Small concrete contractors lay yards, workshop floors and drives with crews of two or three. Striking off by hand is slow and leaves the floor out of level, and a ride-on machine is too heavy and dear for them. They need a two-wheeled, walk-behind laser screed, ordered from a plant catalogue complete with its rotary laser and a tripod with the usual 5/8-11 screw. It levels fresh concrete to the laser's plane and closes the surface by vibration.

One person walks it, with the wheels running on the base through the unlevelled concrete. There is no mains supply at the pour, so the machine carries its own. It works in rain and cement splash and is hosed down daily. One press must stop everything that moves. Between passes the operator lets go of it with the head raised, and refuels it on site.

This is a mid-price machine: cost matters, but a floor out of level costs the buyer more. The maker is a light steel fabricator. It can pay for a few simple tools but not for large dies or moulds, and skilled welding hours are short.

| Need | Target or limit |
|---|---|
| Working width | 2.5 m |
| Slab depth | 50 to 250 mm |
| Reach below wheel level | at least 50 mm |
| Finished level | within 3 mm of the laser's plane |
| Push of concrete on the strike-off | 1,500 N, for seconds |
| Travel speed | at least 30 m/min |
| Supply on board | 230 V, 3,600 W |
| Standing unattended, head raised, tank empty or full | floor sloping 2 degrees |
| Length | at most 3.6 m |
| Mass with laser set, dry | about 330 kg |
| Volume | 300 a year |

**Design reasoning**

The wheels run in raw concrete and the head must leave a finished surface, so the machine backs toward the operator with the head trailing. I put the axle at x = 0, the head at negative x and the console at positive x. Three cases size most of it: 1,500 N on the strike-off, one end of the head landing on a form, and the machine standing alone with its head in the air.

**Keeping the ends level**

One receiver on a central mast would be cheapest. But if the head rolls by 1 degree, its end moves 1,240 x sin 1° = 22 mm, and I am allowed 3. So each end gets its own mast, receiver and actuator, with the masts 1,786 mm apart. The actuators move only a light aluminium plow with its masts. A vibrating plate follows and floats on the concrete. The plow's edge stands 6 mm above the plate's sole, which leaves surplus to compact.

Two parallel links on each side keep the blade upright, and a cross stay locates it sideways. At the bottom of the stroke the links slope at 36 degrees, so 1,500 N of push adds 1,500 x tan 36° = 1,090 N vertically. With about 265 N of weight, that is some 680 N on each 1,500 N actuator. The blade is 4 mm sheet on an 80 x 30 x 3 beam. With the whole load at mid-span between hangers 1,282 apart, the beam alone sees 1,500 x 1,282 / 4 / 6,140 = 78 MPa. With it all at a blade end, one tyre would have to hold 1,500 x (1,240 + 480) / 960 = 2,690 N. Its peak torque gives only 450 / 0.3465 = 1,300 N, so the machine slews at about 725 N there. The beam, 599 outside a hanger, then sees 725 x 599 / 6,140 = 71 MPa.

Play here becomes level error, so the twenty small pivots use spherical bearings on ground 12 mm screws, clamped in 26 mm forks. A fourth guide link over-constrains the plow slightly, so one ball has 1 mm of end float.

A rigid axle would pass every stone on to the plate: 50 mm under one wheel of a 960 track lifts one end of the plate 65 mm above its middle. The axle therefore rocks on a central pin, at least 7.7 degrees each way. A hydraulic strut locks it to carry the head, and also when power fails. It holds 6,000 x 0.16 = 960 N m. I estimate 540 N at the plate's end when it lands on a form, or 670 N m.

**Lifting without tilting**

A plain arm would tilt the head by 15 degrees at full lift. An upper link makes it a four-bar linkage, which tilts about 0.8 degrees per 50 mm. Its tube is a turnbuckle with 5 degrees each way, and that takes out the 4 degrees on a 250 slab. Head and plow weigh about 79 kg and act on a 1,173 arm against a 350 lever, so the actuator pulls 79 x 9.81 x 1,173 / 350 = 2,600 N. Arm and trim discs bring that to roughly 3,200 of its 6,000 N. From root to knee the arm is a box of 4 mm sides and 2.5 mm decks, because it must also carry the head's roll.

**Two balances from one machine**

Standing alone, the machine must be tail-heavy on a castor. Screeding, it must be nose-heavy so that the plate presses on the concrete. Fixed ballast can serve only one of these. If the nose is heavy enough for the plate, the lift raises the tail instead of the head. A longer tail would save ballast but uses up length.

So five trim weights are fixed under the console, and nine loose discs of 1.87 kg sit on a tail post. To screed, the operator sets the head down, carries six discs to a post on the arm and folds the stand. Each disc moves 2.698 m, or 49.5 N m. Parked and dry, I estimate the centre of mass 21 mm behind the axle: 76 N m, or 67 N on the castor. With six discs forward the plate gets (6 x 49.5 - 76) / 1.528 = 145 N, and about 93 N with a full tank.

**Drive and supply**

One motor with a differential would need a separate steering device. Two 750 W servos steer by their difference in speed. Each wheel needs 1,500 x 0.3465 / 2 = 260 N m for the plow alone. A 180:1 planetary and worm reducer gives 2.39 x 180 x 0.7 = 300 N m. The 450 N m peak leaves about 1,100 N at the tyres for rolling drag. The output turns at 100 degrees per second, which is 36 m/min. The outer wheel bearing carries about 1,800 x 153.5 / 60 = 4,600 N, well within a 6207's static 15,300 N. A pull-out pin drives each wheel, so a dead machine can be pushed.

A bought petrol generator gives 230 V and 3.6 kW, or 15.7 A. I expect 11 A running and 15 A with both servos at peak. A cabinet with a sealed lid, cooled by a fan through two louvred filters, holds amplifiers, 24 V supplies and controllers. The stop button opens a contactor that feeds every drive, and it also earths the ignition. Leads to the head follow the arm, and coiled leads reach the receivers so that they can follow the plow.

**The vibrating plate**

The vibrator gives 500 N at 50 Hz. Six rubber mounts tune the plate to 24 Hz against the frame. The frame then feels 500 / ((50/24)² - 1) = 150 N times its own share of the moving mass. I estimate that share at 0.6, which gives some 90 N, still to be measured. The plate is a two-cell aluminium extrusion. A folded and welded one would need long seams that pull the sole out of flat, and 750 m a year should carry the die, though one for a section 265 mm wide is still to be quoted.

**Making, assembly and service**

At 300 a year nearly everything is laser-cut, folded, sawn or turned, then welded and powder coated. Holes that must align are reamed after welding. The three main pivots share one tube, bush, pin and keeper. The hood is one folded 1.5 mm sheet, with four corner patches pressed on simple tools. Its hinge lugs run on under the skin as ribs, because the gas spring's 400 N tries to straighten the nose.

The axle goes under the chassis first, then stand, trim weights, generator, cabinet and console. Arm, head and plow follow, then masts, cables, covers and wheels. The hood tilts 40 degrees for refuelling and for the cabinet.

**Check against the brief**

- Width: met, with a 2,500 mm plate. The 2,480 blade has splayed wings at its ends.
- Slab depth: met, barely. The sole rises 293 mm, but the front bracket hangs at 260, so surplus more than 10 mm above a 250 slab will brush it. If crews leave more, bracket, reducers and axle box must all go up, as they hang within 12 mm of each other.
- Reach below the wheels: met, 57 mm.
- Level within 3 mm: to be tested.
- 1,500 N push: met for torque and strength near mid-blade, missed at a blade end, where one wheel lacks torque and the machine slews at about half the push. The crew must therefore rake the surplus even ahead of the blade, and a trial must show before release whether that is enough. On a 250 slab the push also presses the nose down by 1,500 x 0.345 / 1.528 = 340 N, which comes off the wheels. They then need a friction of about 0.48 before rolling drag, so grip is to be tested.
- Speed: met, 36 m/min.
- Supply: met, 230 V and 3,600 W.
- Standing at 2 degrees: met only with all nine discs on the tail and the hood shut. With the centre of mass about 500 mm up, atan(21/500) = 2.4 degrees. Missed with the hood open and the tank empty: about 0.7 degrees, so the head goes down before refuelling. Missed between passes too: with six discs on the arm, holding the head up takes (6 x 49.5 - 76) / 1.42 = 156 N on the grips, so the operator sets it down before letting go. Before release both cases need a pair of castors ahead of the axle, which lock down before the lift can raise the head; their place has to be worked out for every spread of discs and fuel.
- Length: met, 3.2 m.
- Mass: missed. I budgeted 328 kg with the laser set, but the pieces add up to about 369 + 8 = 377 kg. Of this, 38 kg is balance weight. The front castors may let some of it go, but even without any, 377 - 38 = 339 kg and the castors remain, so before release the buyer must be asked whether a heavier machine will do.
- One-press stop: met by the circuit.
- Surface closed by vibration: to be tested.
- Rain and hosing: missed at the cabinet's vents, the rest to be tested. Hood and side panels shelter the cabinet, but its vents are only IP54, which is no rating for a jet. With 230 V inside, before release both vents need covers rated for one, at least IP55, and the fan's air flow has to be worked out again behind them. The model still has the IP54 vents, and it doesn't have the front castors yet either.
- Laser set: met, with a 5/8-11 tripod screw.
- Volume and cost: the processes suit 300 a year, though the frames still take many welding hours; the price is not costed. Both have to be worked out before release.

Three more weak spots stay open. Discs must be moved by hand before and after screeding, which is a question for the buyer. On the arm they clear the head's frame by only about 1 mm with the head pitched fully back and the lift at its bottom, so their post must move toward the axle. And the single gas spring twists the open hood, by an estimated 30 mm between its rear corners; it needs one on each side, at half the force.

design.py (build123d, millimetres) builds the pieces and their assembly, and ends with product, the parts list, where each made piece names the folder of its shop programs. Its other words: bodies: what moves as one, the first standing still; joins: how the copies of a body hold; joints: a tree, each at 0 in the pose drawn; stops: copies that meet at the end of a range; loops: pins that close a linkage; couples: gears, screws, belts and cables; rolls: how it runs on the floor; cables: drawn only; order: each copy with the way it comes from, and how far; show: about six seconds of the product at work; along: threaded on before the wire is fixed; beside: lies by the product; yearly: how many are made in a year; spec: the ratings, loads, sizes and flows of such a product; drives: what moves each axis; tools: tool points with their payload; unit: two parts of one bought reducer or screw. Part 1 of 6:

FILE: design.py
"""Two-wheel walk-behind laser concrete screed with a 2.5 m head, and its rotary laser on a tripod.

x runs from the head toward the console, with the axle at x = 0. Pairs of numbers are (x, z) in the side view.
"""
from math import acos, asin, atan2, cos, degrees, dist, hypot, radians, sin, sqrt, tan

from build123d import *


# ---- Wheels
AXLE_Z = 346.5
WHEEL_Y = 480
RIM_R, RIM_W, RIM_T = 266.5, 60, 3  # seat of a 21 inch rim
BEAD_D, BEAD_WALL, BEAD_ARC = 10, 1.5, 359.8
BEAD_R = RIM_R + BEAD_D / 2
DISC_T, SPOKES, SPOKE_TURN = 6, 6, 20
KNOB_ROWS = 44
HUB_IN, HUB_OUT, HUB_D, HUB_BOSS, HUB_BORE = -64, 30, 60, 78, 44  # along the axle, from the wheel's middle
HUB_BUSH_L, HUB_BUSH_FLANGE, HUB_BUSH_T = 26, 53, 2  # ISO 3547
DRIVE_PIN_AT, DRIVE_PIN_HOLE, DRIVE_PIN_L, COTTER_AT = -28, 16, 70, 64
CAP_D, CAP_H = 54, 18

# ---- Axle and wheel drives
AXLE_HALF, AXLE_T, AXLE_BOTTOM = 91, 4, 272
END_Y, END_T = 318, 8  # outer face of an end plate
TIE_Y, TIE_Z, TIE_NOSE = 160, 320, -178
REDUCER_W, WORM_RISE, SERVO_X = 120, 75, 205
REDUCER_Y = END_Y - END_T - REDUCER_W / 2
REDUCER_PCD, SERVO_PCD = 115, 90
WORM_RATIO, PLANET_RATIO = 30, 6
MOTOR_SOCKET, ENCODER_SOCKET = Vector(58, 0, -85), Vector(58, 0, -156)  # from the servo's face
BEARING_BORE, BEARING_D, BEARING_W, BEARING_SPAN = 35, 72, 17, 60  # 6207 C3: tight on the shaft (k5), free to slide in the housing (H7)
BEARING_SEAT, SPACER_D, SPACER_WALL = BEARING_D + 0.01, 45, 4
OUTER_SPACER_D, OUTER_SPACER_BORE, SPACER_PLAY = BEARING_D - 0.2, 63, 0.1
HOUSING_FLANGE, HOUSING_FLANGE_T, HOUSING_D, HOUSING_L, SPIGOT_D, SPIGOT_L = 138, 10, 86, 87, 85, 7
SEAL_BORE, SEAL_D, SEAL_W = 45, 62, 8
HUB_FLOAT = HUB_BUSH_T + 0.2
SHAFT_IN, SHAFT_STEP, SHAFT_OUT = -125, WHEEL_Y + HUB_IN - END_Y - HUB_FLOAT, WHEEL_Y + HUB_OUT - END_Y + HUB_FLOAT  # from the end plate
SHAFT_COLLAR, STUB_D, SHAFT_SHOULDER_AT, SHAFT_COLLAR_AT = 54, 40, BEARING_SPAN + BEARING_W, HOUSING_L + 1.5
SHAFT_GROOVE_D, SHAFT_GROOVE_W = 33, 1.6  # DIN 471
KEY_AT, KEY_L, KEY_W, KEY_DEPTH = -68, 100, 10, 5  # DIN 6885

# ---- Chassis
POST, RAIL, TUBE_WALL, TUBE_R = 40, 30, 2, 4
CHEEK_Y, CHEEK_T, CHEEK_R = 103.5, 5, 6  # inner face of the forks of the three main pivots
BUSH_D, BUSH_L, BUSH_FLANGE, BUSH_FLANGE_T, BUSH_PRESS = 25, 20, 30, 2.5, 0.04
PIVOT_L, PIVOT_D, PIVOT_WALL = 2 * (CHEEK_Y - BUSH_FLANGE_T - 0.5), 35, 6
PIN_D, PIN_L, PIN_TOP, PIN_PLAY = 20, 233, 118, 0.05
KEEPER_AT, KEEPER_EDGE, KEEPER_L, KEEPER_W, KEEPER_T, KEEPER_SLOT = CHEEK_Y + CHEEK_T, 7, 44, 18, 4, 4.4
KEEPER_SLOT_AT, KEEPER_OUT, KEEPER_PITCH = KEEPER_AT + KEEPER_T / 2, 16, 28
KEEPER_SCREWS = [(KEEPER_OUT, s * KEEPER_PITCH / 2) for s in (-1, 1)]
FRONT_X, MID_X, REAR_X = POST / 2 - CHEEK_Y, 420, 1015
INNER_Y = 283
POST_Y, RAIL_Y = INNER_Y + POST / 2, INNER_Y + RAIL / 2
CAGE_Z, DECK_Z, TOP_Z = 375, 555, 900
DECK_XS = (CHEEK_Y + CHEEK_T + RAIL / 2, 320)
NOSE_RAIL_X, TIE_XS = -338, (600, 880)
BEARER_XS, BEARER_Y, BEARER_T, BEARER_R = (580, 900), 190, 4, 5
GENERATOR, MAINS_SOCKET, GENERATOR_EARTH = (825, 545), Vector(-298, 85, 24), Vector(-320, 120, -25)
TILT_Z, TILT_PITCH, TILT_SOCKET = 820, 56, Vector(-34, 0, 14)
RIVET_NUT_D, VENT_D = 9, 4
HANGER_EARTH, HANGER_WAY, AXLE_EARTH = (92, 508), (40, 484), (80, 410)  # y, z
GUSSET_T, GENERATOR_MOUNT_D, GENERATOR_MOUNT_H = 4, 50, 30
WINDOW_Y, WINDOW_Z, WINDOW = 52, 725, (50, 130, 12)

# ---- Lift linkage
ARM_ROOT, ARM_KNEE, ARM_TIP, ARM_CROSS = (-195, 288), (-1122, 505), (-1368, 397), (-840, 421)
ARM_Y, ARM_T, DECK_T, CROSS_WALL = 91, 4, 2.5, 4
CLIP_X, CLIP_Y, CLIP_D, CLIP_T, CLIP_REACH = -968, 54, 25, 2, 24
LIFT_TOP, LIFT_EYE = (-296, 627), (-853, 491)
LINK_REAR, APEX = (-296, 713), (-1428, 720)
LINK_D, LINK_WALL, BUNG_AT, BUNG_COLLAR = 22, 2, 95, 8
LINK_TURN = 8 * 360  # pitches the head by 5 degrees
WEIGHT_POST_X, WEIGHT_POST_D, WEIGHT_POST_TOP, WEIGHT_COLLAR_Z, WEIGHT_COLLAR_T = -1293, 16, 645, 535, 4
PLATE_T, FORK_HOLE, BALL_COLLAR = 6, 12, 21
LONG_SHOULDER, SHORT_SHOULDER, THICK_WASHER_T, THIN_WASHER_T = 40, 35, 3, 2  # ISO 7379: each shoulder ends 1 inside the far plate, so that the nut clamps
FORK = 26  # between the two plates of every 12 mm pivot: welded on a 26.4 gauge, reamed in line, and drawn as its bolt closes it
FLOATING_FORK, FORK_END_PLAY = "guide 4 plow", 1  # the one pivot that is not clamped: its ball floats on the bolt
LUG_L = TIE_Y - CHEEK_Y - CHEEK_T
LOCK_X, LOCK_L = -150, 280
STROKES = {"lift": [-92, 18], "lock": [-22, 22], "plow": [-50, 50]}  # each rod, from end stop to end stop
LOCK_Z = TIE_Z + POST / 2 + LUG_L

# ---- Head frame
TOWER_Y, TOWER_T = 641, 4
FRONT_TUBE, FRONT_TUBE_D, REAR_TUBE, REAR_TUBE_D, HEAD_TUBE_L = (-1660, 192), 40, (-1408, 200), 50, 1330
A_Y, A_T, A_KNEE_Z, A_NECK_Z, A_BEND_R = 160, TOWER_T, 368, 662, 10
A_LEAN = degrees(atan2(A_Y - FORK / 2 - A_T, A_NECK_Z - A_KNEE_Z))
WEB_X, WEB_BOTTOM, YOKE_T, YOKE_R = -1457, 404, 8, 15
YOKE_RIB_Z, YOKE_RIB_W, YOKE_RIB_H, YOKE_RIB_T, YOKE_RIB_R = 415, 28, 30, 3, 4
YOKE_BOLTS = [(y, z) for y in (-35, 35) for z in (445, 510)]
YOKE_DOWELS, DOWEL_D, DOWEL_L, DOWEL_SLIP = [(-68, 455), (68, 455)], 8, 18, 8.03
STRAP_LOW, STRAP_L, STRAP_T, TOWER_LEAN = (-1491, 388), 146, 3, 16
ISOLATOR_XS, ISOLATOR_D, ISOLATOR_H, ISOLATOR_STUD = (-1590, -1530, -1470), 40, 40, 23
FOOT_L, FOOT_T = 164, 4

# ---- Vibrating plate
PLATE_L, PLATE_FRONT, PLATE_BACK, PLATE_NOSE, PLATE_LIP, PLATE_HEEL = 2500, -1622, -1440, -1375, -1640, -1415
PLATE_DECK, PLATE_TOP, PLATE_WALL, UPSTAND_T, END_CAP_T = 70, 114, 3.2, 4, 3
SADDLE_Z, SADDLE_T, SADDLE_R, SADDLE_PLAY, PLATE_BOLT_Z, CAPTIVE_HOLE = 125, 5, 7.5, 0.5, 100, 10.5
SADDLE_BACK = PLATE_BACK + SADDLE_PLAY + SADDLE_T
FOOT_Z = SADDLE_Z + ISOLATOR_H  # underside of the towers and their feet
TOWER_BOLT_YS, MIDDLE_BOLT_YS = (-42, 42), (-112, 0, 112)
FLAP_Y, FLAP_W, FLAP_T, FLAP_BOLT_YS, STRIP_T = 1235, 150, 0.5, (-55, 0, 55), 3
VIBRATOR, VIBRATOR_FEET, VIBRATOR_FOOT_H = (-1540, 218), [(x, y) for x in (-60, 60) for y in (-38, 38)], 20

# ---- Plow and masts
BLADE_X, BLADE_Z, BLADE_L, BLADE_T = -1208, 95, 2480, 4
BLADE_R, PLOW_WALL = 6, 3
BLADE_WEB, LIP_RUN, LIP_RISE = 50, 30, 39  # the edge stands 6 above the sole: surplus for compaction
LIP_ANGLE = degrees(atan2(LIP_RISE, LIP_RUN))
WING_BOLT_YS, WING_BOLT_AT, WING_BEND_X, WING_SPLAY = (1160, 1215), 29, 38, 45
SCRAPER_BOLTS, SCRAPER_T = [(-55, 28), (-55, 78)], 5
BEAM_W, BEAM_H = 30, 80
BEAM_X = BLADE_X - BEAM_W
PLOW_TOP, PLOW_EYE = (-1293, 545), (-1280, 271)
GUIDE_FRONT, GUIDE_REAR = [(-1366, 132), (-1366, 232)], [(-1261, 120), (-1261, 220)]
GUIDE_T, JOINT_D, JOINT_SEAT = 8, 22, 21.97
STAY_HEAD = Vector(REAR_TUBE[0] + sqrt(REAR_TUBE_D ** 2 - FORK ** 2) / 2 + LUG_L, 0, REAR_TUBE[1])
STAY_PLOW = Vector(-1283, FORK / 2 + PLATE_T + LUG_L - TOWER_Y, 170)
MAST_X, MAST_Y, MAST_D, UPPER_MAST_D, MAST_WALL = -1303, 893, 40, 35, 2
MAST_FOOT, MAST_JOINT, MAST_TOP, UPPER_MAST_L = 75, 915, 1903, 1200
SHELF_T, UPPER_SHELF_Z, MAST_POST_TOP, CLAMP_PLATE_T = 6, 270, 405, 10
PIPE_CLAMP_ZS, PIPE_CLAMP_H, PIPE_CLAMP_PITCH = (100, 388), 30, 52  # DIN 3015 group 5
MAST_POST_Y = MAST_Y - PIPE_CLAMP_H - CLAMP_PLATE_T - RAIL / 2
COLLAR_D, COLLAR_H, COLLAR_EAR, COLLAR_EAR_W, COLLAR_SLIT, COLLAR_SCREW_X, COLLAR_SCREW_ZS = 54, 56, 44, 24, 2, 34, (-14, 14)
RECEIVER_Z, CLAMP_H, CLAMP_FRONT, CLAMP_BACK, KNOB_ZS = 1710, 122, -36, 32, (-39, 39)
RECEIVER_SCREWS = [(y, z) for y in (-33, 33) for z in (-45, 45)]

# ---- Hood
HOOD_Y, HOOD_T, HOOD_TOP, HOOD_REAR, NOSE_X, NOSE_BOTTOM, NOSE_KNEE_Z, NOSE_SLOPE = 326, 1.5, 940, 1060, -372, 545, 770, 40
HOOD_R, EDGE_R, EDGE_LIP = 100, 28, 3
SLOPE_L = (HOOD_TOP - NOSE_KNEE_Z) / sin(radians(NOSE_SLOPE))
SLOT_W, LAMP_AT = 110, 175
TANK_COVER_X, TANK_COVER_D, TANK_COVER_LAP = 780, 380, 15
HANDLE_X, HANDLE_PITCH, LATCH = 1020, 100, (980, -177)
HOOD_HINGE, HOOD_OPEN, STRUT_FOOT, STRUT_TOP = (-320, 540), 40, (FRONT_X, 600), (515, 920)
BOSS_D, BOSS_L, SHOULDER_L, HOOD_LUG_T = 20, 14, 10, 4
HOOD_RIB_R, HOOD_RIB_GAP, HOOD_RIB_END, HOOD_RIB_TIP = 65, 5, 450, 10  # the gap is over the front cross tube
PANEL_Y, PANEL_T = INNER_Y + POST + 1, 1.2
PANEL_SCREW_ZS = {FRONT_X: (535,), MID_X: (535,), REAR_X: (719,)}
PANEL_SCREWS = [(x, z) for x, zs in PANEL_SCREW_ZS.items() for z in zs]
PANEL_TAB_Z, PANEL_TAB_T = 840, 2

# ---- Console and stand
CONSOLE_FRONT, CONSOLE_REAR, CONSOLE_Y, CONSOLE_BOTTOM, CONSOLE_TOP = 1090, 1485, 167, 950, 1050
CONSOLE_SIDE_T, TRAY_T, DESK_T = 3, 1.5, 2
CONSOLE_POST_X, CONSOLE_BOLT_ZS, CONSOLE_GLAND_X = REAR_X + POST, (790, 875), 1150
CONSOLE_POST_Y, CONSOLE_GLAND_YS, THUMB_STICK = CONSOLE_Y - POST / 2, (0, -50), (1392, 984)
SLEEVE_D, SLEEVE_WALL, SLEEVE_HOLE = 12, 1.5, 12.2
LEDGE_W, GASKET_T, GASKET_GAP = 24, 2, 1.6
HANDLEBAR, BAR_D, BAR_L, GRIP_CAP_L = (1420, 1026), 22, 600, 24
DESK_SCREWS = [(x, y) for x in (1105, 1437) for y in (-145, 145)]
STOP_BUTTON, KEY_SWITCH, HOUR_METER, FUSE = (1170, 100), (1300, 120), (1165, 20), (1165, -120)
RED_BUTTONS, GREEN_BUTTONS, PILOT_LAMPS = [(1235, 10), (1235, -40)], [(1235, 60), (1235, -90)], [(1165, -40), (1165, -80)]
DIALS, TOGGLES = [(1370, -110), (1370, 110)], [(1300, y) for y in range(-100, 61, 40)]
JUNCTION_X, JUNCTION = 1268, (150, 40, 30)
JUNCTION_SCREWS = [(JUNCTION_X, y * (JUNCTION[0] / 2 + 6)) for y in (-1, 1)]  # set through the floor with sealant, which is left off
PANEL_HOLE, SMALL_PANEL_HOLE, GLAND_HOLE = 22.3, 12.3, 16.3
STAND_X, STAND_Z, STAND_DISC_T, STAND_SLOT_R, STAND_LEG_TOP = CONSOLE_POST_X + POST / 2, 420, 10, 45, 395
QUADRANT_T, STAND_WASHER_T, INDEX_HOLE, PLUNGER_STROKE = 8, 1.6, 6.5, 7
INDEXES = [(-STAND_SLOT_R / sqrt(2), s * STAND_SLOT_R / sqrt(2)) for s in (1, -1)]  # down, folded
CASTOR_X, CASTOR_H, CASTOR_R, CASTOR_TRAIL = STAND_X + STAND_DISC_T + QUADRANT_T + POST / 2, 195, 80, 28
CASTOR_BOLTS = [(x, y) for x in (-52.5, 52.5) for y in (-40, 40)]

# ---- Tail weights under the console
TAIL_Z, TAIL_END, WEIGHT_BOLT_XS = 695, 1440, (1180, 1295)
TRIM_WEIGHTS, TRIM_WEIGHT_L, TRIM_WEIGHT_W, TRIM_WEIGHT_T = 5, 330, 140, 12
TRIM_WEIGHT_X, TRIM_WEIGHT_Z = CONSOLE_REAR - TRIM_WEIGHT_L / 2, TAIL_Z + POST / 2
WEIGHT_DISCS, WEIGHT_DISC_D, WEIGHT_HOLE, WEIGHT_DISC_Z = 9, 160, WEIGHT_POST_D + 1, TRIM_WEIGHT_Z + TRIM_WEIGHTS * TRIM_WEIGHT_T
TAIL_CLIP_D, TAIL_CLIP_L, TAIL_CLIP_HOLE, TAIL_CLIP_Z = 3.2, 60, 3.7, WEIGHT_DISC_Z + WEIGHT_DISCS * TRIM_WEIGHT_T + 13  # DIN 11024
TAIL_POST_X, TAIL_POST_FOOT, TAIL_POST_TOP, TAIL_POST_HOLE = CONSOLE_REAR - WEIGHT_DISC_D / 2, TAIL_Z - POST / 2 - 5, TAIL_CLIP_Z + 9, 15
TAIL_POST_L, TAIL_POST_LEAD, TAIL_SPIGOT_D, TAIL_SPIGOT_L = TAIL_POST_TOP - TAIL_POST_FOOT, 1, TAIL_POST_HOLE - 0.2, TRIM_WEIGHT_Z - TAIL_POST_FOOT

# ---- Cabinet; its own x and y count from the middle of its floor
CABINET = Vector(195, 0, DECK_Z + 1)
CABINET_L, CABINET_W, CABINET_H, CABINET_T, CABINET_LIP = 350, 450, 220, 1.2, 22
MOUNT_Z, MOUNT_T = CABINET_T + 6, 6
CABINET_BOLTS = [(x - CABINET.X, y) for x in DECK_XS for y in (-195, 195)]
END_FLANGE, LID_SEAL_W, LID_SEAL_T, LID_GAP = 18, 16, 3, 2
LID_Z = CABINET_H + LID_GAP
LID_SCREWS = [(x, y) for x in (-188, 188) for y in (-195, -65, 65, 195)]
FRONT_PORTS = {"lock": (-150, 185), "left receiver": (-72, 145), "lift": (-72, 185), "tilt": (-20, 145), "right plow": (84, 185),
               "vibrator": (50, 185), "left plow": (16, 185), "right receiver": (72, 145), "lamp": (150, 185)}
REAR_PORTS = {"left motor": (-165, 185), "left encoder": (-130, 185), "console": (40, 185), "supply": (85, 185),
              "right encoder": (130, 185), "right motor": (165, 185)}
WALL_EARTH, LID_EARTH = Vector(-CABINET_L / 2, 150, 80), Vector(-100, 195, LID_Z)
FAN_AT, FAN_PITCH, VENT_HOLE, LOUVRE_W, LOUVRE_H = (-95, 130), 71.5, 76, 105, 14
BOARD_AT, BOARD_L, BOARD_W, BOARD_T, STANDOFF_L = (-101, -94), 120, 180, 1.6, 14
BOARD_HOLES = [(x, y) for x in (-54, 54) for y in (-85, 8, 85)]
BOARD_SOCKETS = {"lift": (-45, -62), "vibrator": (-45, -10), "lock": (-45, 27), "lamp": (-45, 49), "brakes": (-45, 71), "supply": (36, -55), "control": (54, -22)}
PLUGS = {"Motor plug": (23, 55), "Encoder plug": (17, 45), "Sensor plug": (12, 32), "Mains plug": (28, 50)}  # thread and length
PLUG_GRIP = 8
MODULES = {  # length, width, height, and each copy's x, y and turn
    "Servo amplifier": (150, 55, 130, [(55, -150, 0), (55, 150, 0)]),
    "Power supply": (200, 42, 130, [(-15, 0, 90)]),
    "Control supply": (85, 32, 100, [(-103, 170, 0)]),
    "Controller": (125, 85, 75, [(86, -68, 0)]),
    "Laser controller": (85, 110, 50, [(-103, 55, 0)]),
    "Mains filter": (85, 45, 40, [(90, 8, 0)]),
    "Breaker": (60, 54, 75, [(115, 78, 90)]),
    "Contactor": (60, 45, 85, [(50, 78, 90)]),
    "Terminal strip": (85, 36, 35, [(-103, 132, 0)]),
}

X, Y, Z = Vector(1, 0, 0), Vector(0, 1, 0), Vector(0, 0, 1)
SIDES = (-1, 1)
CUT = Mode.SUBTRACT


# ---------------------------------------------------------------- Sketches and features
def spot(point, y=0):
    return Vector(point[0], y, point[1])


def side_view(datum, y=0):
    """A plane on which side-view points are drawn, so that datum becomes the piece's origin. Its normal is -y."""
    return Plane((-datum[0], y, -datum[1]), X, -Y)


def end_view(z=0, x=0):
    """A plane for (y, z) points, with height z at the piece's origin. Its normal is +x."""
    return Plane((x, 0, -z), Y, X)


def outline(*points, mode=Mode.ADD):
    """A polygon; a third number rounds that corner."""
    with BuildSketch() as shape:
        with BuildLine():
            Polyline(*[p[:2] for p in points], close=True)
        make_face()
        for p in points:
            if len(p) == 3:
                fillet(shape.vertices().sort_by_distance((p[0], p[1], 0))[0], p[2])
    add(shape.sketch, mode=mode)


def lobes(*circles):
    """An outline drawn anticlockwise round circles (x, y, r) and corners (x, y); a negative r is a hollow."""
    circles = [(*c, 0)[:3] for c in circles]
    runs = []
    for (x0, y0, r0), (x1, y1, r1) in zip(circles, circles[1:] + circles[:1]):
        a = atan2(y1 - y0, x1 - x0) - acos((r0 - r1) / hypot(x1 - x0, y1 - y0))
        runs.append((Vector(x0 + r0 * cos(a), y0 + r0 * sin(a)), Vector(x1 + r1 * cos(a), y1 + r1 * sin(a))))
    with BuildSketch() as shape:
        with BuildLine():
            for (a, b), (c, _) in zip(runs, runs[1:] + runs[:1]):
                Line(a, b)
                if (c - b).length > 1e-6:
                    TangentArc(b, c, tangent=b - a)
        make_face()
    add(shape.sketch)


def bent_section(path, t, r):
    """The section of a bent sheet: path is one face, the metal lies to its left, r is the inside radius."""
    points = [Vector(p) for p in path]
    lefts = [Z.cross(b - a).normalized() for a, b in zip(points, points[1:])]
    near, far = [], []
    for p, a, b in zip(points, lefts[:1] + lefts, lefts + lefts[-1:]):
        q, turn = p + (a + b) * (t / (1 + a.dot(b))), a.cross(b).Z
        radii = [(), ()] if abs(turn) < 1e-9 else [(r + t,), (r,)] if turn > 0 else [(r,), (r + t,)]
        near.append((p.X, p.Y, *radii[0]))
        far.append((q.X, q.Y, *radii[1]))
    outline(*near, *far[::-1])


def holes(d, *points):
    with Locations(*points):
        Circle(d / 2, mode=CUT)


def bolt_circle(pcd):
    return [(u * pcd / sqrt(8), v * pcd / sqrt(8)) for u in SIDES for v in SIDES]


def keeper_holes(pin, turn):
    """The tapped holes of a pin's keeper plate, which lies toward the angle turn."""
    holes(6, *[Vector(pin) + Vector(point).rotate(Axis.Z, turn) for point in KEEPER_SCREWS])


def past_bend(plane, a, b, angle, t, r):
    """The axis of a bend at the edge a-b of a panel, and the plane of the next panel: its origin mid-edge, its y outward."""
    a, b = plane.from_local_coords(a), plane.from_local_coords(b)
    middle, along = (a + b) / 2, (a - b).normalized()
    centre = middle + plane.z_dir * (r + t if angle > 0 else -r)
    turn = Axis((0, 0, 0), along)
    return Axis(centre, along * (1 if angle > 0 else -1)), Plane(centre + (middle - centre).rotate(turn, angle), along, plane.z_dir.rotate(turn, angle))


def bend(plane, a, b, angle, t, r):
    """Adds a bend to a panel that lies left of a-b and t thick on plane; a positive angle folds toward the normal."""
    axis, after = past_bend(plane, a, b, angle, t, r)
    edge = Face(Wire.make_polygon([plane.from_local_coords(p) for p in ((*a, 0), (*b, 0), (*b, t), (*a, t))]))
    add(Solid.revolve(edge, abs(angle), axis))
    return after


def block(x0, x1, y0, y1, z0, z1, r=0, along=Axis.Z, mode=Mode.ADD):
    """A box between limits; r rounds its edges along one axis, or all of them."""
    box = Solid.make_box(abs(x1 - x0), abs(y1 - y0), abs(z1 - z0), Plane((min(x0, x1), min(y0, y1), min(z0, z1))))
    add(box.fillet(r, box.edges().filter_by(along) if along else box.edges()) if r else box, mode=mode)


def rod(d, a, b, mode=Mode.ADD):
    way = Vector(b) - Vector(a)
    add(Solid.make_cylinder(d / 2, way.length, Plane(Vector(a), z_dir=way)), mode=mode)


def disc(d, z0, z1, mode=Mode.ADD):
    rod(d, (0, 0, z0), (0, 0, z1), mode)


def turned(*profile, mode=Mode.ADD):
    """Revolves (radius, z) points about z."""
    with BuildSketch(Plane.XZ) as half:
        outline(*profile)
    revolve(half.sketch, Axis.Z, mode=mode)


def hexagon(flats, z0, z1):
    """A chamfered hexagon, as on bolts and nuts."""
    with BuildPart() as prism:
        with BuildSketch(Plane.XY.offset(z0)):
            RegularPolygon(flats / 2, 6, major_radius=False)
        extrude(amount=z1 - z0)
        r, c = flats * 0.48, min(flats * 0.07, (z1 - z0) / 3)
        turned((0, z0), (r, z0), (flats * 0.6, z0 + c), (flats * 0.6, z1 - c), (r, z1), (0, z1), mode=Mode.INTERSECT)
    add(prism.part)


def box_tube(w, h, length, wall=TUBE_WALL):
    with BuildSketch() as section:
        RectangleRounded(w, h, TUBE_R)
        RectangleRounded(w - 2 * wall, h - 2 * wall, TUBE_R - wall, mode=CUT)
    extrude(section.sketch, length)


def ring(bore, d, z0, z1):
    with BuildPart() as part:
        disc(d, z0, z1)
        disc(bore, z0, z1, CUT)
    return part.part


def frame_tube(size, length, nuts=(), vent=False):
    """A square tube along z, with holes for rivet nuts in its +x wall or a vent in its -x wall."""
    with BuildPart() as part:
        box_tube(size, size, length)
        for z in nuts:
            rod(RIVET_NUT_D, (0, 0, z), (size, 0, z), CUT)
        if vent:
            rod(VENT_D, (0, 0, 40), (-size, 0, 40), CUT)
    return part.part


# ---------------------------------------------------------------- Chassis
def frame_post(x, foot):
    return frame_tube(POST, TOP_Z - foot, [z - foot for z in PANEL_SCREW_ZS[x]])


def make_front_post():
    return frame_post(FRONT_X, DECK_Z - POST)


def make_middle_post():
    with BuildPart() as part:
        add(frame_post(MID_X, CAGE_Z))
        rod(RIVET_NUT_D, (0, 0, PANEL_TAB_Z - CAGE_Z), (0, POST, PANEL_TAB_Z - CAGE_Z), CUT)
    return part.part


def make_rear_post():
    return frame_post(REAR_X, CAGE_Z)


def make_front_rail():
    return frame_tube(RAIL, MID_X - FRONT_X - POST, vent=True)


def make_rear_rail():
    return frame_tube(RAIL, REAR_X - MID_X - POST, vent=True)


def make_nose_rail():
    return frame_tube(RAIL, -CHEEK_Y - NOSE_RAIL_X)


def make_front_cross_tube():
    return frame_tube(POST, 2 * INNER_Y, vent=True)


def make_cross_tube():
    return frame_tube(RAIL, 2 * INNER_Y, vent=True)


def make_deck_tube():
    return frame_tube(RAIL, 2 * INNER_Y, [INNER_Y + y for _, y in CABINET_BOLTS[:2]])


def make_console_post():
    with BuildPart() as part:
        box_tube(POST, POST, TOP_Z - CAGE_Z)
        for z in CONSOLE_BOLT_ZS:
            rod(SLEEVE_HOLE, (0, -POST, z - CAGE_Z), (0, POST, z - CAGE_Z), CUT)
    return part.part


def make_tail_cross_tube():
    return frame_tube(POST, 2 * CONSOLE_POST_Y - POST, vent=True)


def make_tail_tube():
    """Carries the weights far enough back to stand the machine on its castor."""
    with BuildPart() as part:
        box_tube(POST, POST, TAIL_END - STAND_X)
        for d, x in [*[(SLEEVE_HOLE, x) for x in WEIGHT_BOLT_XS], (TAIL_POST_HOLE, TAIL_POST_X)]:
            rod(d, (-POST, 0, x - STAND_X), (POST, 0, x - STAND_X), CUT)
    return part.part


def make_tail_post():
    """Its spigot passes both walls of the tail tube, and is welded underneath."""
    with BuildPart() as part:
        disc(TAIL_SPIGOT_D, 0, TAIL_SPIGOT_L)
        disc(WEIGHT_POST_D, TAIL_SPIGOT_L, TAIL_POST_L)
        foot, *_, top = part.edges().filter_by(GeomType.CIRCLE).sort_by(Axis.Z)
        chamfer([foot, top], TAIL_POST_LEAD)
        rod(TAIL_CLIP_HOLE, *[(0, s * WEIGHT_POST_D, TAIL_CLIP_Z - TAIL_POST_FOOT) for s in SIDES], CUT)
    return part.part


def make_trim_weight():
    """The fixed part of the head's counterweight."""
    with BuildPart() as part:
        with BuildSketch():
            RectangleRounded(TRIM_WEIGHT_L, TRIM_WEIGHT_W, 10)
            holes(9, *[(x - TRIM_WEIGHT_X, 0) for x in WEIGHT_BOLT_XS])
            holes(WEIGHT_HOLE, (TAIL_POST_X - TRIM_WEIGHT_X, 0))
        extrude(amount=TRIM_WEIGHT_T)
    return part.part


def make_weight_disc():
    """On the tail post it loads the castor; on the arm's weight post it loads the vibrating plate."""
    return ring(WEIGHT_HOLE, WEIGHT_DISC_D, 0, TRIM_WEIGHT_T)


def make_tail_clip():
    """DIN 11024: the straight leg lies on the x axis, the other grips the post."""
    grip, eye, waist, y = (WEIGHT_POST_D + TAIL_CLIP_D) / 2 + 0.05, 2.4 * TAIL_CLIP_D, 2 * TAIL_CLIP_D, 3.2 * TAIL_CLIP_D
    x = sqrt((grip + waist) ** 2 - y ** 2)
    back = -x - sqrt((waist + eye) ** 2 - (y - eye) ** 2)
    on_eye, on_grip, tip = eye / (eye + waist), grip / (grip + waist), TAIL_CLIP_L + back - eye - TAIL_CLIP_D / 2
    with BuildPart() as part:
        with BuildLine() as wire:
            run = Line((tip, 0), (back, 0))
            for end in ((back - on_eye * (x + back), eye + on_eye * (y - eye)), (-on_grip * x, on_grip * y), (on_grip * x, on_grip * y),
                        (x + 0.77 * waist, y - 0.64 * waist)):
                run = TangentArc(run @ 1, end, tangent=run % 1)
        with BuildSketch(Plane((tip, 0, 0), z_dir=-X)):
            Circle(TAIL_CLIP_D / 2)
        sweep(path=wire.line)
        chamfer(part.faces().filter_by(Plane.YZ).sort_by(Axis.X)[-1].edges(), 0.2 * TAIL_CLIP_D)
    return part.part


def make_crush_sleeve():
    return ring(SLEEVE_D - 2 * SLEEVE_WALL, SLEEVE_D, 0, POST)


def make_front_bracket():
    """A channel: its web carries the axle's pin, its cheeks the lift arm's."""
    half, bottom, root = CHEEK_Y - CHEEK_R, ARM_ROOT[1] - 28, -CHEEK_Y - CHEEK_T - CHEEK_R
    web = end_view(AXLE_Z, -CHEEK_T)
    with BuildPart() as part:
        with BuildSketch(web):
            outline((-half, bottom), (half, bottom), (half, TOP_Z - 8), (-half, TOP_Z - 8))
            holes(PIN_D, (0, AXLE_Z))
            keeper_holes((0, AXLE_Z), 90)
            holes(4, *[(s * TILT_PITCH / 2, TILT_Z) for s in SIDES])
            with Locations(*[(s * WINDOW_Y, WINDOW_Z) for s in SIDES]):
                RectangleRounded(*WINDOW, mode=CUT)  # cable windows
        extrude(amount=CHEEK_T)
        bend(web, (half, bottom), (half, TOP_Z - 8), -90, CHEEK_T, CHEEK_R)
        bend(web, (-half, TOP_Z - 8), (-half, bottom), -90, CHEEK_T, CHEEK_R)
        with BuildSketch(*[side_view((-CHEEK_Y, AXLE_Z), y) for y in (-CHEEK_Y, CHEEK_Y + CHEEK_T)]):
            lobes((root, bottom), (root, TOP_Z - 8), (root - 28, TOP_Z - 8), (-178, 700), (-178, 400), (*ARM_ROOT, 28))
            holes(PIN_D, ARM_ROOT)
            keeper_holes(ARM_ROOT, 0)
        extrude(amount=CHEEK_T)
    return part.part


def make_axle_hanger():
    with BuildPart() as part:
        with BuildSketch(end_view(AXLE_Z)):
            lobes((0, AXLE_Z, 32), (130, DECK_Z - RAIL), (130, DECK_Z - 8), (-130, DECK_Z - 8), (-130, DECK_Z - RAIL))
            holes(20, HANGER_WAY)
            holes(4, HANGER_EARTH)
            holes(PIN_D, (0, AXLE_Z))
        extrude(amount=CHEEK_T)
    return part.part


def make_hanger_gusset():
    """Leads the wheels' thrust from the foot of the hanger into both deck tubes."""
    front, back, top, foot = CHEEK_Y + CHEEK_T, DECK_XS[1] + RAIL / 2 - TUBE_R, DECK_Z - RAIL, AXLE_Z + 16
    with BuildPart() as part:
        with BuildSketch(side_view((front, top))):
            outline((front, foot), (front + 18, foot), (back, top - 18), (back, top), (front, top))
            outline((front + 30, foot + 48, 10), (back - 56, top - 30, 10), (front + 30, top - 30, 10), mode=CUT)
        extrude(amount=GUSSET_T / 2, both=True)
    return part.part


def make_horn():
    """Two of these hold the upper link and the lift actuator."""
    root = -CHEEK_Y - CHEEK_T
    with BuildPart() as part:
        with BuildSketch(side_view(LINK_REAR)):
            lobes((root, 570), (root, 790), (*LINK_REAR, 22), (*LIFT_TOP, 22))
            outline((-190, 628, 12), (-190, 725, 12), (-255, 705, 12), (-255, 640, 12), mode=CUT)
            with Locations((LOCK_X, LOCK_Z + LOCK_L)):
                RectangleRounded(POST + 0.4, POST + 0.4, TUBE_R, mode=CUT)
            holes(FORK_HOLE, LINK_REAR, LIFT_TOP)
        extrude(amount=PLATE_T / 2, both=True)
    return part.part


def make_horn_tie():
    """Leads the pull of the horns and the moment of the lock's lugs into the bracket's cheeks."""
    return frame_tube(POST, 2 * CHEEK_Y - 0.4, vent=True)


def make_lug():
    with BuildPart() as part:
        with BuildSketch():
            lobes((-LUG_L, -16), (0, 0, 16), (-LUG_L, 16))
            holes(FORK_HOLE, (0, 0))
        extrude(amount=PLATE_T / 2, both=True)
    return part.part


def make_generator_bearer():
    with BuildPart() as part:
        with BuildSketch(Plane.XZ):
            bent_section([(30, -26), (30, 0), (-30, 0), (-30, -26)], BEARER_T, BEARER_R)
        extrude(amount=INNER_Y, both=True)
        for s in SIDES:
            rod(11, (0, s * BEARER_Y, 0), (0, s * BEARER_Y, -BEARER_T), CUT)
    return part.part


def make_pivot_boss():
    with BuildPart() as part:
        disc(BOSS_D, 0, BOSS_L)
        chamfer(part.edges().sort_by(Axis.Z)[-1], 0.5)
        disc(8, 0, BOSS_L, CUT)
    return part.part


# ---------------------------------------------------------------- Main pivots
def make_pivot_tube():
    end, seat, r = PIVOT_L / 2, PIVOT_L / 2 - BUSH_L, BUSH_D / 2
    half = [(PIVOT_D / 2, end - 0.5), (PIVOT_D / 2 - 0.5, end), (r + 0.5, end), (r, end - 0.5), (r, seat), (r - 0.25, seat), (PIVOT_D / 2 - PIVOT_WALL, seat - 0.45)]
    with BuildPart() as part:
        turned(*half, *[(r, -z) for r, z in half[::-1]])
    return part.part


def make_pivot_pin():
    r, foot = (PIN_D - PIN_PLAY) / 2, PIN_TOP - PIN_L
    with BuildPart() as part:
        turned((0, PIN_TOP), (r - 1, PIN_TOP), (r, PIN_TOP - 1), (r, foot + 1), (r - 1, foot), (0, foot))
        block(KEEPER_EDGE, PIN_D, -PIN_D, PIN_D, KEEPER_SLOT_AT - KEEPER_SLOT / 2, KEEPER_SLOT_AT + KEEPER_SLOT / 2, mode=CUT)
    return part.part


def make_pin_keeper():
    """Lies in the pin's slot: the pin can neither turn in its fork nor leave it."""
    with BuildPart() as part:
        with BuildSketch():
            with Locations((KEEPER_EDGE + KEEPER_W / 2 + 0.1, 0)):
                RectangleRounded(KEEPER_W, KEEPER_L, 4)
            holes(6.6, *KEEPER_SCREWS)
        extrude(amount=KEEPER_T)
    return part.part


def make_pivot_bush():
    """Free sizes: pressed in on a mandrel, its bore closes to 20 H7, 0.06 over the pin."""
    r, bore, foot = (BUSH_D + BUSH_PRESS) / 2, (PIN_D + BUSH_PRESS) / 2, BUSH_FLANGE_T - BUSH_L
    with BuildPart() as part:
        turned((bore, BUSH_FLANGE_T), (BUSH_FLANGE / 2, BUSH_FLANGE_T), (BUSH_FLANGE / 2, 0), (r, 0), (r, foot + 0.5), (r - 0.5, foot), (bore, foot))
    return part.part


def make_shaft_circlip():
    """DIN 471, as it sits in its groove."""
    inner, back, lug, gap, eye = SHAFT_GROOVE_D / 2, 3.9, 5.6, 5, 2.5
    across = (gap + lug) / 2
    with BuildPart() as part:
        with BuildSketch() as flat:
            with Locations((0, 0.2 * back)):
                Circle(inner + 0.8 * back)
            with Locations((-across, -0.6 * inner), (across, -0.6 * inner)):
                Rectangle(lug, inner + lug, align=(Align.CENTER, Align.MAX))
            Circle(inner + lug, mode=Mode.INTERSECT)
            Circle(inner, mode=CUT)
            Rectangle(gap, inner + 2 * lug, align=(Align.CENTER, Align.MAX), mode=CUT)
            fillet(flat.vertices(), 0.15 * back)
            holes(eye, *[(s * across, -sqrt((inner + lug - eye) ** 2 - across ** 2)) for s in SIDES])
        extrude(amount=1.5)
    return part.part


def make_housing_circlip():
    """DIN 472, as it sits in its groove."""
    outer, back, lug, gap, eye = CLIP_GROOVE_D / 2, 6.4, 7.8, 9.6, 3
    reach, across = outer - lug + eye, gap / 2 + eye
    turn = asin(across / reach)
    with BuildPart() as part:
        with BuildSketch() as flat:
            Circle(outer + back)
            holes(2 * outer - 1.6 * back, (0, -0.2 * back))
            with Locations(*[Rot(0, 0, s * degrees(turn)) * Pos(-s * gap / 4, -outer) for s in SIDES]):
                Rectangle(2 * eye + gap / 2, 2 * lug)
            Circle(outer, mode=Mode.INTERSECT)
            Rectangle(gap, 2 * outer, align=(Align.CENTER, Align.MAX), mode=CUT)
            fillet(flat.vertices(), 0.2 * back)
            holes(eye, *[(s * across, -reach * cos(turn)) for s in SIDES])
        extrude(amount=2.5)
    return part.part


# ---------------------------------------------------------------- Axle and wheel drives
def axle_plate(*upper_half, tapped=()):
    edge = [(END_Y + 6, AXLE_BOTTOM, 5), *upper_half]
    with BuildPart() as part:
        with BuildSketch(end_view(AXLE_Z)):
            outline(*edge, *[(-y, z, r) for y, z, r in edge[::-1]])
            holes(PIVOT_D + 0.4, (0, AXLE_Z))
            for point in tapped:
                holes(4, point)
            with Locations((-TIE_Y, TIE_Z), (TIE_Y, TIE_Z)):
                RectangleRounded(POST + 0.4, POST + 0.4, TUBE_R, mode=CUT)
        extrude(amount=AXLE_T)
    return part.part


def make_axle_front_plate():
    return axle_plate((END_Y + 6, 428, 5), (295, 452, 10))


def make_axle_rear_plate():
    return axle_plate((END_Y + 6, 372, 5), (195, 372, 10), (120, 430, 20), tapped=[AXLE_EARTH])


def make_axle_end_plate():
    with BuildPart() as part:
        with BuildSketch():
            Rectangle(2 * (AXLE_Z - AXLE_BOTTOM), 2 * AXLE_HALF)
            holes(SPIGOT_D + 0.3, (0, 0))
            holes(9, *bolt_circle(REDUCER_PCD))
        extrude(amount=-END_T)
    return part.part


def make_axle_tie():
    return frame_tube(POST, PIVOT_L)


def make_lock_tie():
    return frame_tube(POST, PIVOT_L / 2 - TIE_NOSE)


HOUSING_SHOULDER, CLIP_GROOVE_D, CLIP_GROOVE_W = BEARING_SPAN + BEARING_W + 0.1, 75, 2.65  # DIN 472 groove


def make_bearing_housing():
    flange, body, spigot, bore, seal = (d / 2 for d in (HOUSING_FLANGE, HOUSING_D, SPIGOT_D, BEARING_SEAT, SEAL_D))
    with BuildPart() as part:
        turned((bore + 1, -SPIGOT_L), (spigot - 1, -SPIGOT_L), (spigot, 1 - SPIGOT_L), (spigot, 0), (flange - 0.5, 0), (flange, 0.5),
               (flange, HOUSING_FLANGE_T - 0.5), (flange - 0.5, HOUSING_FLANGE_T), (body + 2, HOUSING_FLANGE_T), (body, HOUSING_FLANGE_T + 2),
               (body, HOUSING_L - 2), (body - 2, HOUSING_L), (seal + 0.5, HOUSING_L), (seal, HOUSING_L - 0.5),
               (seal, HOUSING_SHOULDER), (bore, HOUSING_SHOULDER), (bore, 1 - SPIGOT_L))
        disc(CLIP_GROOVE_D, -CLIP_GROOVE_W, 0, CUT)
        for u, v in bolt_circle(REDUCER_PCD):
            rod(9, (u, v, 0), (u, v, HOUSING_FLANGE_T), CUT)
    return part.part


SEAT_R, SLIP_R, RELIEF_R, STUB_R = (BEARING_BORE + 0.01) / 2, (BEARING_BORE - 0.04) / 2, (BEARING_BORE - 0.4) / 2, (STUB_D - 0.05) / 2
SHAFT_TAP_DEPTH, SHAFT_DRILL_DEPTH, SHAFT_PIN_AT = 22, 28, WHEEL_Y + DRIVE_PIN_AT - END_Y


def make_wheel_shaft():
    """Its collar takes the wheel's thrust. The drive pin presses on its hole with 70 MPa at 300 N m."""
    groove, land, collar = SHAFT_GROOVE_D / 2, SEAL_BORE / 2, SHAFT_COLLAR / 2
    with BuildPart() as part:
        turned((0, SHAFT_IN), (SLIP_R - 1, SHAFT_IN), (SLIP_R, SHAFT_IN + 1), (SLIP_R, -SHAFT_GROOVE_W), (groove, -SHAFT_GROOVE_W), (groove, 0),
               (SEAT_R, 0), (SEAT_R, BEARING_W), (RELIEF_R, BEARING_W + 1), (RELIEF_R, BEARING_SPAN - 1), (SEAT_R, BEARING_SPAN), (SEAT_R, SHAFT_SHOULDER_AT),
               (land - 0.5, SHAFT_SHOULDER_AT), (land, SHAFT_SHOULDER_AT + 1), (land, SHAFT_COLLAR_AT), (collar, SHAFT_COLLAR_AT), (collar, SHAFT_STEP),
               (STUB_R + 0.5, SHAFT_STEP), (STUB_R, SHAFT_STEP + 0.5), (STUB_R, SHAFT_OUT - 1), (STUB_R - 1, SHAFT_OUT), (0, SHAFT_OUT))
        disc(12, SHAFT_OUT - SHAFT_TAP_DEPTH, SHAFT_OUT, CUT)
        disc(10.2, SHAFT_OUT - SHAFT_DRILL_DEPTH, SHAFT_OUT, CUT)
        with BuildSketch(Plane((BEARING_BORE / 2 - KEY_DEPTH, 0, KEY_AT), Z, X)):
            SlotOverall(KEY_L, KEY_W)
        extrude(amount=2 * KEY_DEPTH, mode=CUT)
        rod(DRIVE_PIN_HOLE, (-STUB_D, 0, SHAFT_PIN_AT), (STUB_D, 0, SHAFT_PIN_AT), CUT)
    return part.part


def make_shaft_key():
    with BuildPart() as part:
        with BuildSketch():
            SlotOverall(KEY_L, KEY_W)
        extrude(amount=8)
        chamfer(part.edges().filter_by(Axis.Z, reverse=True), 0.5)
    return part.part


def make_bearing_inner():
    with BuildPart() as part:
        add(ring(BEARING_BORE, 47, 0, BEARING_W))
        chamfer(part.edges().filter_by(GeomType.CIRCLE).group_by(SortBy.RADIUS)[0], 1)
    return part.part


def make_bearing_outer():
    with BuildPart() as part:
        add(ring(61, BEARING_D, 0, BEARING_W))
        chamfer(part.edges().filter_by(GeomType.CIRCLE).group_by(SortBy.RADIUS)[-1], 1)
        add(ring(47.06, 61, 0.5, BEARING_W - 0.5))  # balls and seals
    return part.part


def make_bearing_spacer():
    return ring(SPACER_D - 2 * SPACER_WALL, SPACER_D, BEARING_W, BEARING_SPAN)


def make_outer_spacer():
    """Carries the push from one outer ring to the other; it is shorter than the inner spacer, so the balls are not preloaded."""
    return ring(OUTER_SPACER_BORE, OUTER_SPACER_D, BEARING_W, BEARING_SPAN - SPACER_PLAY)


def make_shaft_seal():
    shaft, rim = SEAL_BORE / 2, SEAL_D / 2 + 0.12  # free sizes
    with BuildPart() as part:
        turned((shaft - 0.4, 1), (shaft + 2, 1), (shaft + 3, SEAL_W - 2), (rim - 2.5, SEAL_W - 2), (rim - 2.5, 0), (rim, 0), (rim, SEAL_W), (shaft + 1, SEAL_W), (shaft - 0.4, 3))
    return part.part

def make_reducer_case():
    """Size 75 worm housing, output along y, with the planetary stage and an 80 mm servo flange toward +x."""
    face = REDUCER_W / 2
    with BuildPart() as part:
        block(-86, 86, -43, 43, -76, WORM_RISE + 44, 22, Axis.Y)
        for z in range(-50, 30, 16):
            for s in SIDES:
                block(s * 81, s * 86, -43, 43, z, z + 8, mode=CUT)  # cooling ribs
        rod(136, (0, -face, 0), (0, face, 0))
        rod(80, (80, 0, WORM_RISE), (SERVO_X, 0, WORM_RISE))
        for x in (100, SERVO_X - 16):
            block(x, x + 16, -42, 42, WORM_RISE - 42, WORM_RISE + 42, 6, Axis.X)
        rod(50.1, (0, -face, 0), (0, face, 0), CUT)
        rod(126, (0, -15.1, 0), (0, 15.1, 0), CUT)
        for d, x0, x1 in ((32.1, -72, 125), (64.1, 125, 150), (40.1, 150, 198), (30, 198, SERVO_X), (70.05, SERVO_X - 4, SERVO_X)):
            rod(d, (x0, 0, WORM_RISE), (x1, 0, WORM_RISE), CUT)
        for u, v in bolt_circle(REDUCER_PCD):
            for s in SIDES:
                rod(8, (u, s * face, v), (u, s * (face - 16), v), CUT)
        for u, v in bolt_circle(SERVO_PCD):
            rod(6, (SERVO_X, u, WORM_RISE + v), (SERVO_X - 16, u, WORM_RISE + v), CUT)
    return part.part


def make_worm_wheel():
    with BuildPart() as part:
        rod(50, (0, -REDUCER_W / 2, 0), (0, REDUCER_W / 2, 0))
        rod(117, (0, -15, 0), (0, 15, 0))
        rod(BEARING_BORE, (0, -REDUCER_W, 0), (0, REDUCER_W, 0), CUT)
        block(-KEY_W / 2 - 0.02, KEY_W / 2 + 0.02, -REDUCER_W, REDUCER_W, 0, 20.8, mode=CUT)
    return part.part


def make_worm():
    with BuildPart() as part:
        rod(32, (-71.9, 0, 0), (126, 0, 0))
        rod(64, (125.1, 0, 0), (149.9, 0, 0))  # planet carrier
    return part.part


def make_sun_gear():
    with BuildPart() as part:
        disc(40, 7.1, 54.9)
        disc(19.02, 7, 37, CUT)
        block(0, 12.3, -3.02, 3.02, 7, 37, mode=CUT)
    return part.part


def servo_section(z0, z1):
    with BuildSketch(Plane.XY.offset(z0)) as section:
        Rectangle(80, 80)
        with GridLocations(80, 80, 2, 2):
            RectangleRounded(30, 30, 6, mode=CUT)
    extrude(section.sketch, z1 - z0)


def make_servo_stator():
    """80 mm servo face: pilot 70, bolt circle 90, shaft 19."""
    with BuildPart() as part:
        block(-40, 40, -40, 40, -8, 0, 4)
        disc(70, 0, 3)
        servo_section(-105, -8)
        rod(PLUGS["Motor plug"][0], MOTOR_SOCKET - X * 20, MOTOR_SOCKET)  # power and brake
        disc(20.1, -105, 3, CUT)
        disc(43, -92.1, -19.9, CUT)
        for u, v in bolt_circle(SERVO_PCD):
            rod(6.6, (u, v, -8), (u, v, 0), CUT)
    return part.part


def make_servo_brake():
    with BuildPart() as part:
        servo_section(-142, -105)
        disc(20.1, -142, -105, CUT)
        disc(58, -126.2, -119.8, CUT)
    return part.part


def make_servo_encoder():
    with BuildPart() as part:
        turned((0, -142), (34, -142), (34, -172, 5), (0, -172))
        rod(PLUGS["Encoder plug"][0], ENCODER_SOCKET - X * 28, ENCODER_SOCKET)
        disc(42, -160, -142, CUT)
    return part.part


def make_servo_rotor():
    with BuildPart() as part:
        turned((0, 35), (9, 35), (9.5, 34.5), (9.5, 3), (10, 3), (10, -155), (0, -155))
        disc(42, -92, -20)  # magnets
        disc(56, -126, -120)  # brake disc
        disc(38, -156, -154)  # code disc
        block(0, 12, -3, 3, 9, 32)  # key
    return part.part


# ---------------------------------------------------------------- Wheels
def make_wheel_disc():
    with BuildPart() as part:
        with BuildSketch():
            Circle(RIM_R - RIM_T - 0.2)
            holes(HUB_D + 0.3, (0, 0))
            with PolarLocations(0, SPOKES, SPOKE_TURN):
                outline((94, -34, 14), (192, -88, 30), (230, 0, 110), (192, 88, 30), (94, 34, 14), mode=CUT)
        extrude(amount=DISC_T / 2, both=True)
    return part.part


def make_rim():
    return ring(2 * (RIM_R - RIM_T), 2 * RIM_R, -RIM_W / 2, RIM_W / 2)


def make_rim_bead():
    with BuildPart() as part:
        with BuildSketch(Plane.XZ):
            with Locations((BEAD_R, 0)):
                Circle(BEAD_D / 2)
                Circle(BEAD_D / 2 - BEAD_WALL, mode=CUT)
        revolve(axis=Axis.Z, revolution_arc=BEAD_ARC)
    return part.part


def make_wheel_hub():
    bore, neck, boss = HUB_BORE / 2, HUB_D / 2, HUB_BOSS / 2
    with BuildPart() as part:
        turned((bore + 0.5, HUB_IN), (neck - 1, HUB_IN), (neck, HUB_IN + 1), (neck, DISC_T / 2), (boss, DISC_T / 2), (boss, HUB_OUT - 3),
               (boss - 3, HUB_OUT), (bore + 0.5, HUB_OUT), (bore, HUB_OUT - 0.5), (bore, HUB_IN + 0.5))
        rod(DRIVE_PIN_HOLE, (-HUB_D, 0, DRIVE_PIN_AT), (HUB_D, 0, DRIVE_PIN_AT), CUT)
    return part.part


def make_hub_bush():
    """Its flange is the wheel's thrust bearing; its bore is drawn as it is once pressed in."""
    bore, r, foot = STUB_D / 2, (HUB_BORE + BUSH_PRESS) / 2, HUB_BUSH_T - HUB_BUSH_L
    with BuildPart() as part:
        turned((bore, HUB_BUSH_T, 1.5), (HUB_BUSH_FLANGE / 2, HUB_BUSH_T), (HUB_BUSH_FLANGE / 2, 0), (r, 0), (r, foot + 1), (r - 0.5, foot), (bore, foot))
    return part.part


CAP_HOLE, CAP_SINK = 13.5, 27.2  # ISO 10642 M12


def make_hub_cap():
    with BuildPart() as part:
        turned((CAP_HOLE / 2, 0), (CAP_D / 2, 0), (CAP_D / 2, CAP_H - 3), (CAP_D / 2 - 3, CAP_H), (CAP_SINK / 2, CAP_H), (CAP_HOLE / 2, CAP_H - (CAP_SINK - CAP_HOLE) / 2))
    return part.part


def make_drive_pin():
    """Pulled out, it lets the wheel run free, so that the machine can be pushed."""
    r = (DRIVE_PIN_HOLE - PIN_PLAY) / 2
    with BuildPart() as part:
        turned((0, 4.5), (11, 4.5), (12.5, 3), (12.5, 0), (r, 0), (r, 2 - DRIVE_PIN_L), (r - 1.2, -DRIVE_PIN_L), (0, -DRIVE_PIN_L))
        rod(4, (0, -DRIVE_PIN_HOLE, -COTTER_AT), (0, DRIVE_PIN_HOLE, -COTTER_AT), CUT)
    return part.part


def make_cotter_ring():
    with BuildPart() as part:
        with Locations((-14.9, 0, -COTTER_AT)):
            Torus(16, 0.75)
    return part.part


def make_tyre():
    crown = [(330, -9), (AXLE_Z, -8), (AXLE_Z, 8), (330, 9)]
    flank = [(326, 9), (345, 12), (341, 27), (320, 24)]
    shoulder = [(322, 22), (338, 31), (326, 44), (310, 31)]
    pitch, rows = 360 / KNOB_ROWS, []
    for shape, phase, hands in ((crown, 0, (1,)), (shoulder, 0, SIDES), (flank, 0.5, SIDES)):
        for s in hands:
            face = Face(Wire.make_polygon([(r, -10, s * z) for r, z in shape]))
            rows.append(Solid.extrude(face, Y * 20).rotate(Axis.Z, phase * pitch))
    with BuildPart() as part:
        half = [(RIM_R, 19.9), (277, 19.9), (279, 31), (298, 40, 20), (321, 33), (334, 17), (336, 10)]
        turned(*half, *[(p[0], -p[1], *p[2:]) for p in half[::-1]])
        with PolarLocations(0, KNOB_ROWS):
            add(rows)
    return part.part


# ---------------------------------------------------------------- Lift arm and upper link
ARM_RISE, ARM_FALL = 11.5, 18.3  # slopes of the arm's top, behind and ahead of the knee
ARM_HOLE_D, ARM_HOLE_PITCH, BELLY_DROP, BELLY_L = 90, 135, 22, 945
DECK_JOINT_X, REAR_DECK_X, DECK_R, LUG_NOTCH_L, LUG_NOTCH_W = -890, -520, 4, 90, 44


def deck_point(x):
    """The upper face of the arm's deck, a weld's width below the edges of the sides."""
    return x, ARM_KNEE[1] - 5 - abs(x - ARM_KNEE[0]) * tan(radians(ARM_RISE if x > ARM_KNEE[0] else ARM_FALL))


def make_arm_side():
    with BuildPart() as part:
        with BuildSketch(side_view(ARM_ROOT)):
            lobes((*ARM_ROOT, 27), (ARM_KNEE[0], ARM_KNEE[1] - 21, 20), (*ARM_TIP, 27), (-1175, 333, -100), (-1075, 340, -100))
            holes(PIVOT_D + 0.4, ARM_ROOT, ARM_TIP)
        extrude(amount=ARM_T / 2, both=True)
    return part.part


def make_arm_front_deck():
    with BuildPart() as part:
        with BuildSketch(side_view(ARM_KNEE)):
            bent_section([deck_point(x) for x in (DECK_JOINT_X, ARM_KNEE[0], -1335)], DECK_T, DECK_R)
        extrude(amount=ARM_Y, both=True)
        slope = Plane(spot(deck_point(-1205)) - spot(ARM_KNEE), Y, Z.rotate(Axis.Y, -ARM_FALL))
        with BuildSketch(slope):
            RectangleRounded(110, 90, 20)
        extrude(amount=-DECK_T, mode=CUT)
        screw = spot(deck_point(CLIP_X), CLIP_Y - CLIP_REACH) - spot(ARM_KNEE)
        rod(6.6, screw, screw - Z.rotate(Axis.Y, ARM_RISE) * DECK_T, CUT)
    return part.part


def make_arm_rear_deck():
    """Butts on the front deck, passes both lugs and ends over the root's tube."""
    front, back = [(x - REAR_DECK_X) / cos(radians(ARM_RISE)) for x in (DECK_JOINT_X, ARM_ROOT[0])]
    with BuildPart() as part:
        with BuildSketch():
            outline((front, -ARM_Y), (back, -ARM_Y), (back, ARM_Y), (front, ARM_Y))
            with Locations((front, 0)):
                RectangleRounded(2 * LUG_NOTCH_L, LUG_NOTCH_W, 15, mode=CUT)
            with GridLocations(ARM_HOLE_PITCH, 0, 4, 1):
                Circle(ARM_HOLE_D / 2, mode=CUT)
        extrude(amount=-DECK_T)
    return part.part
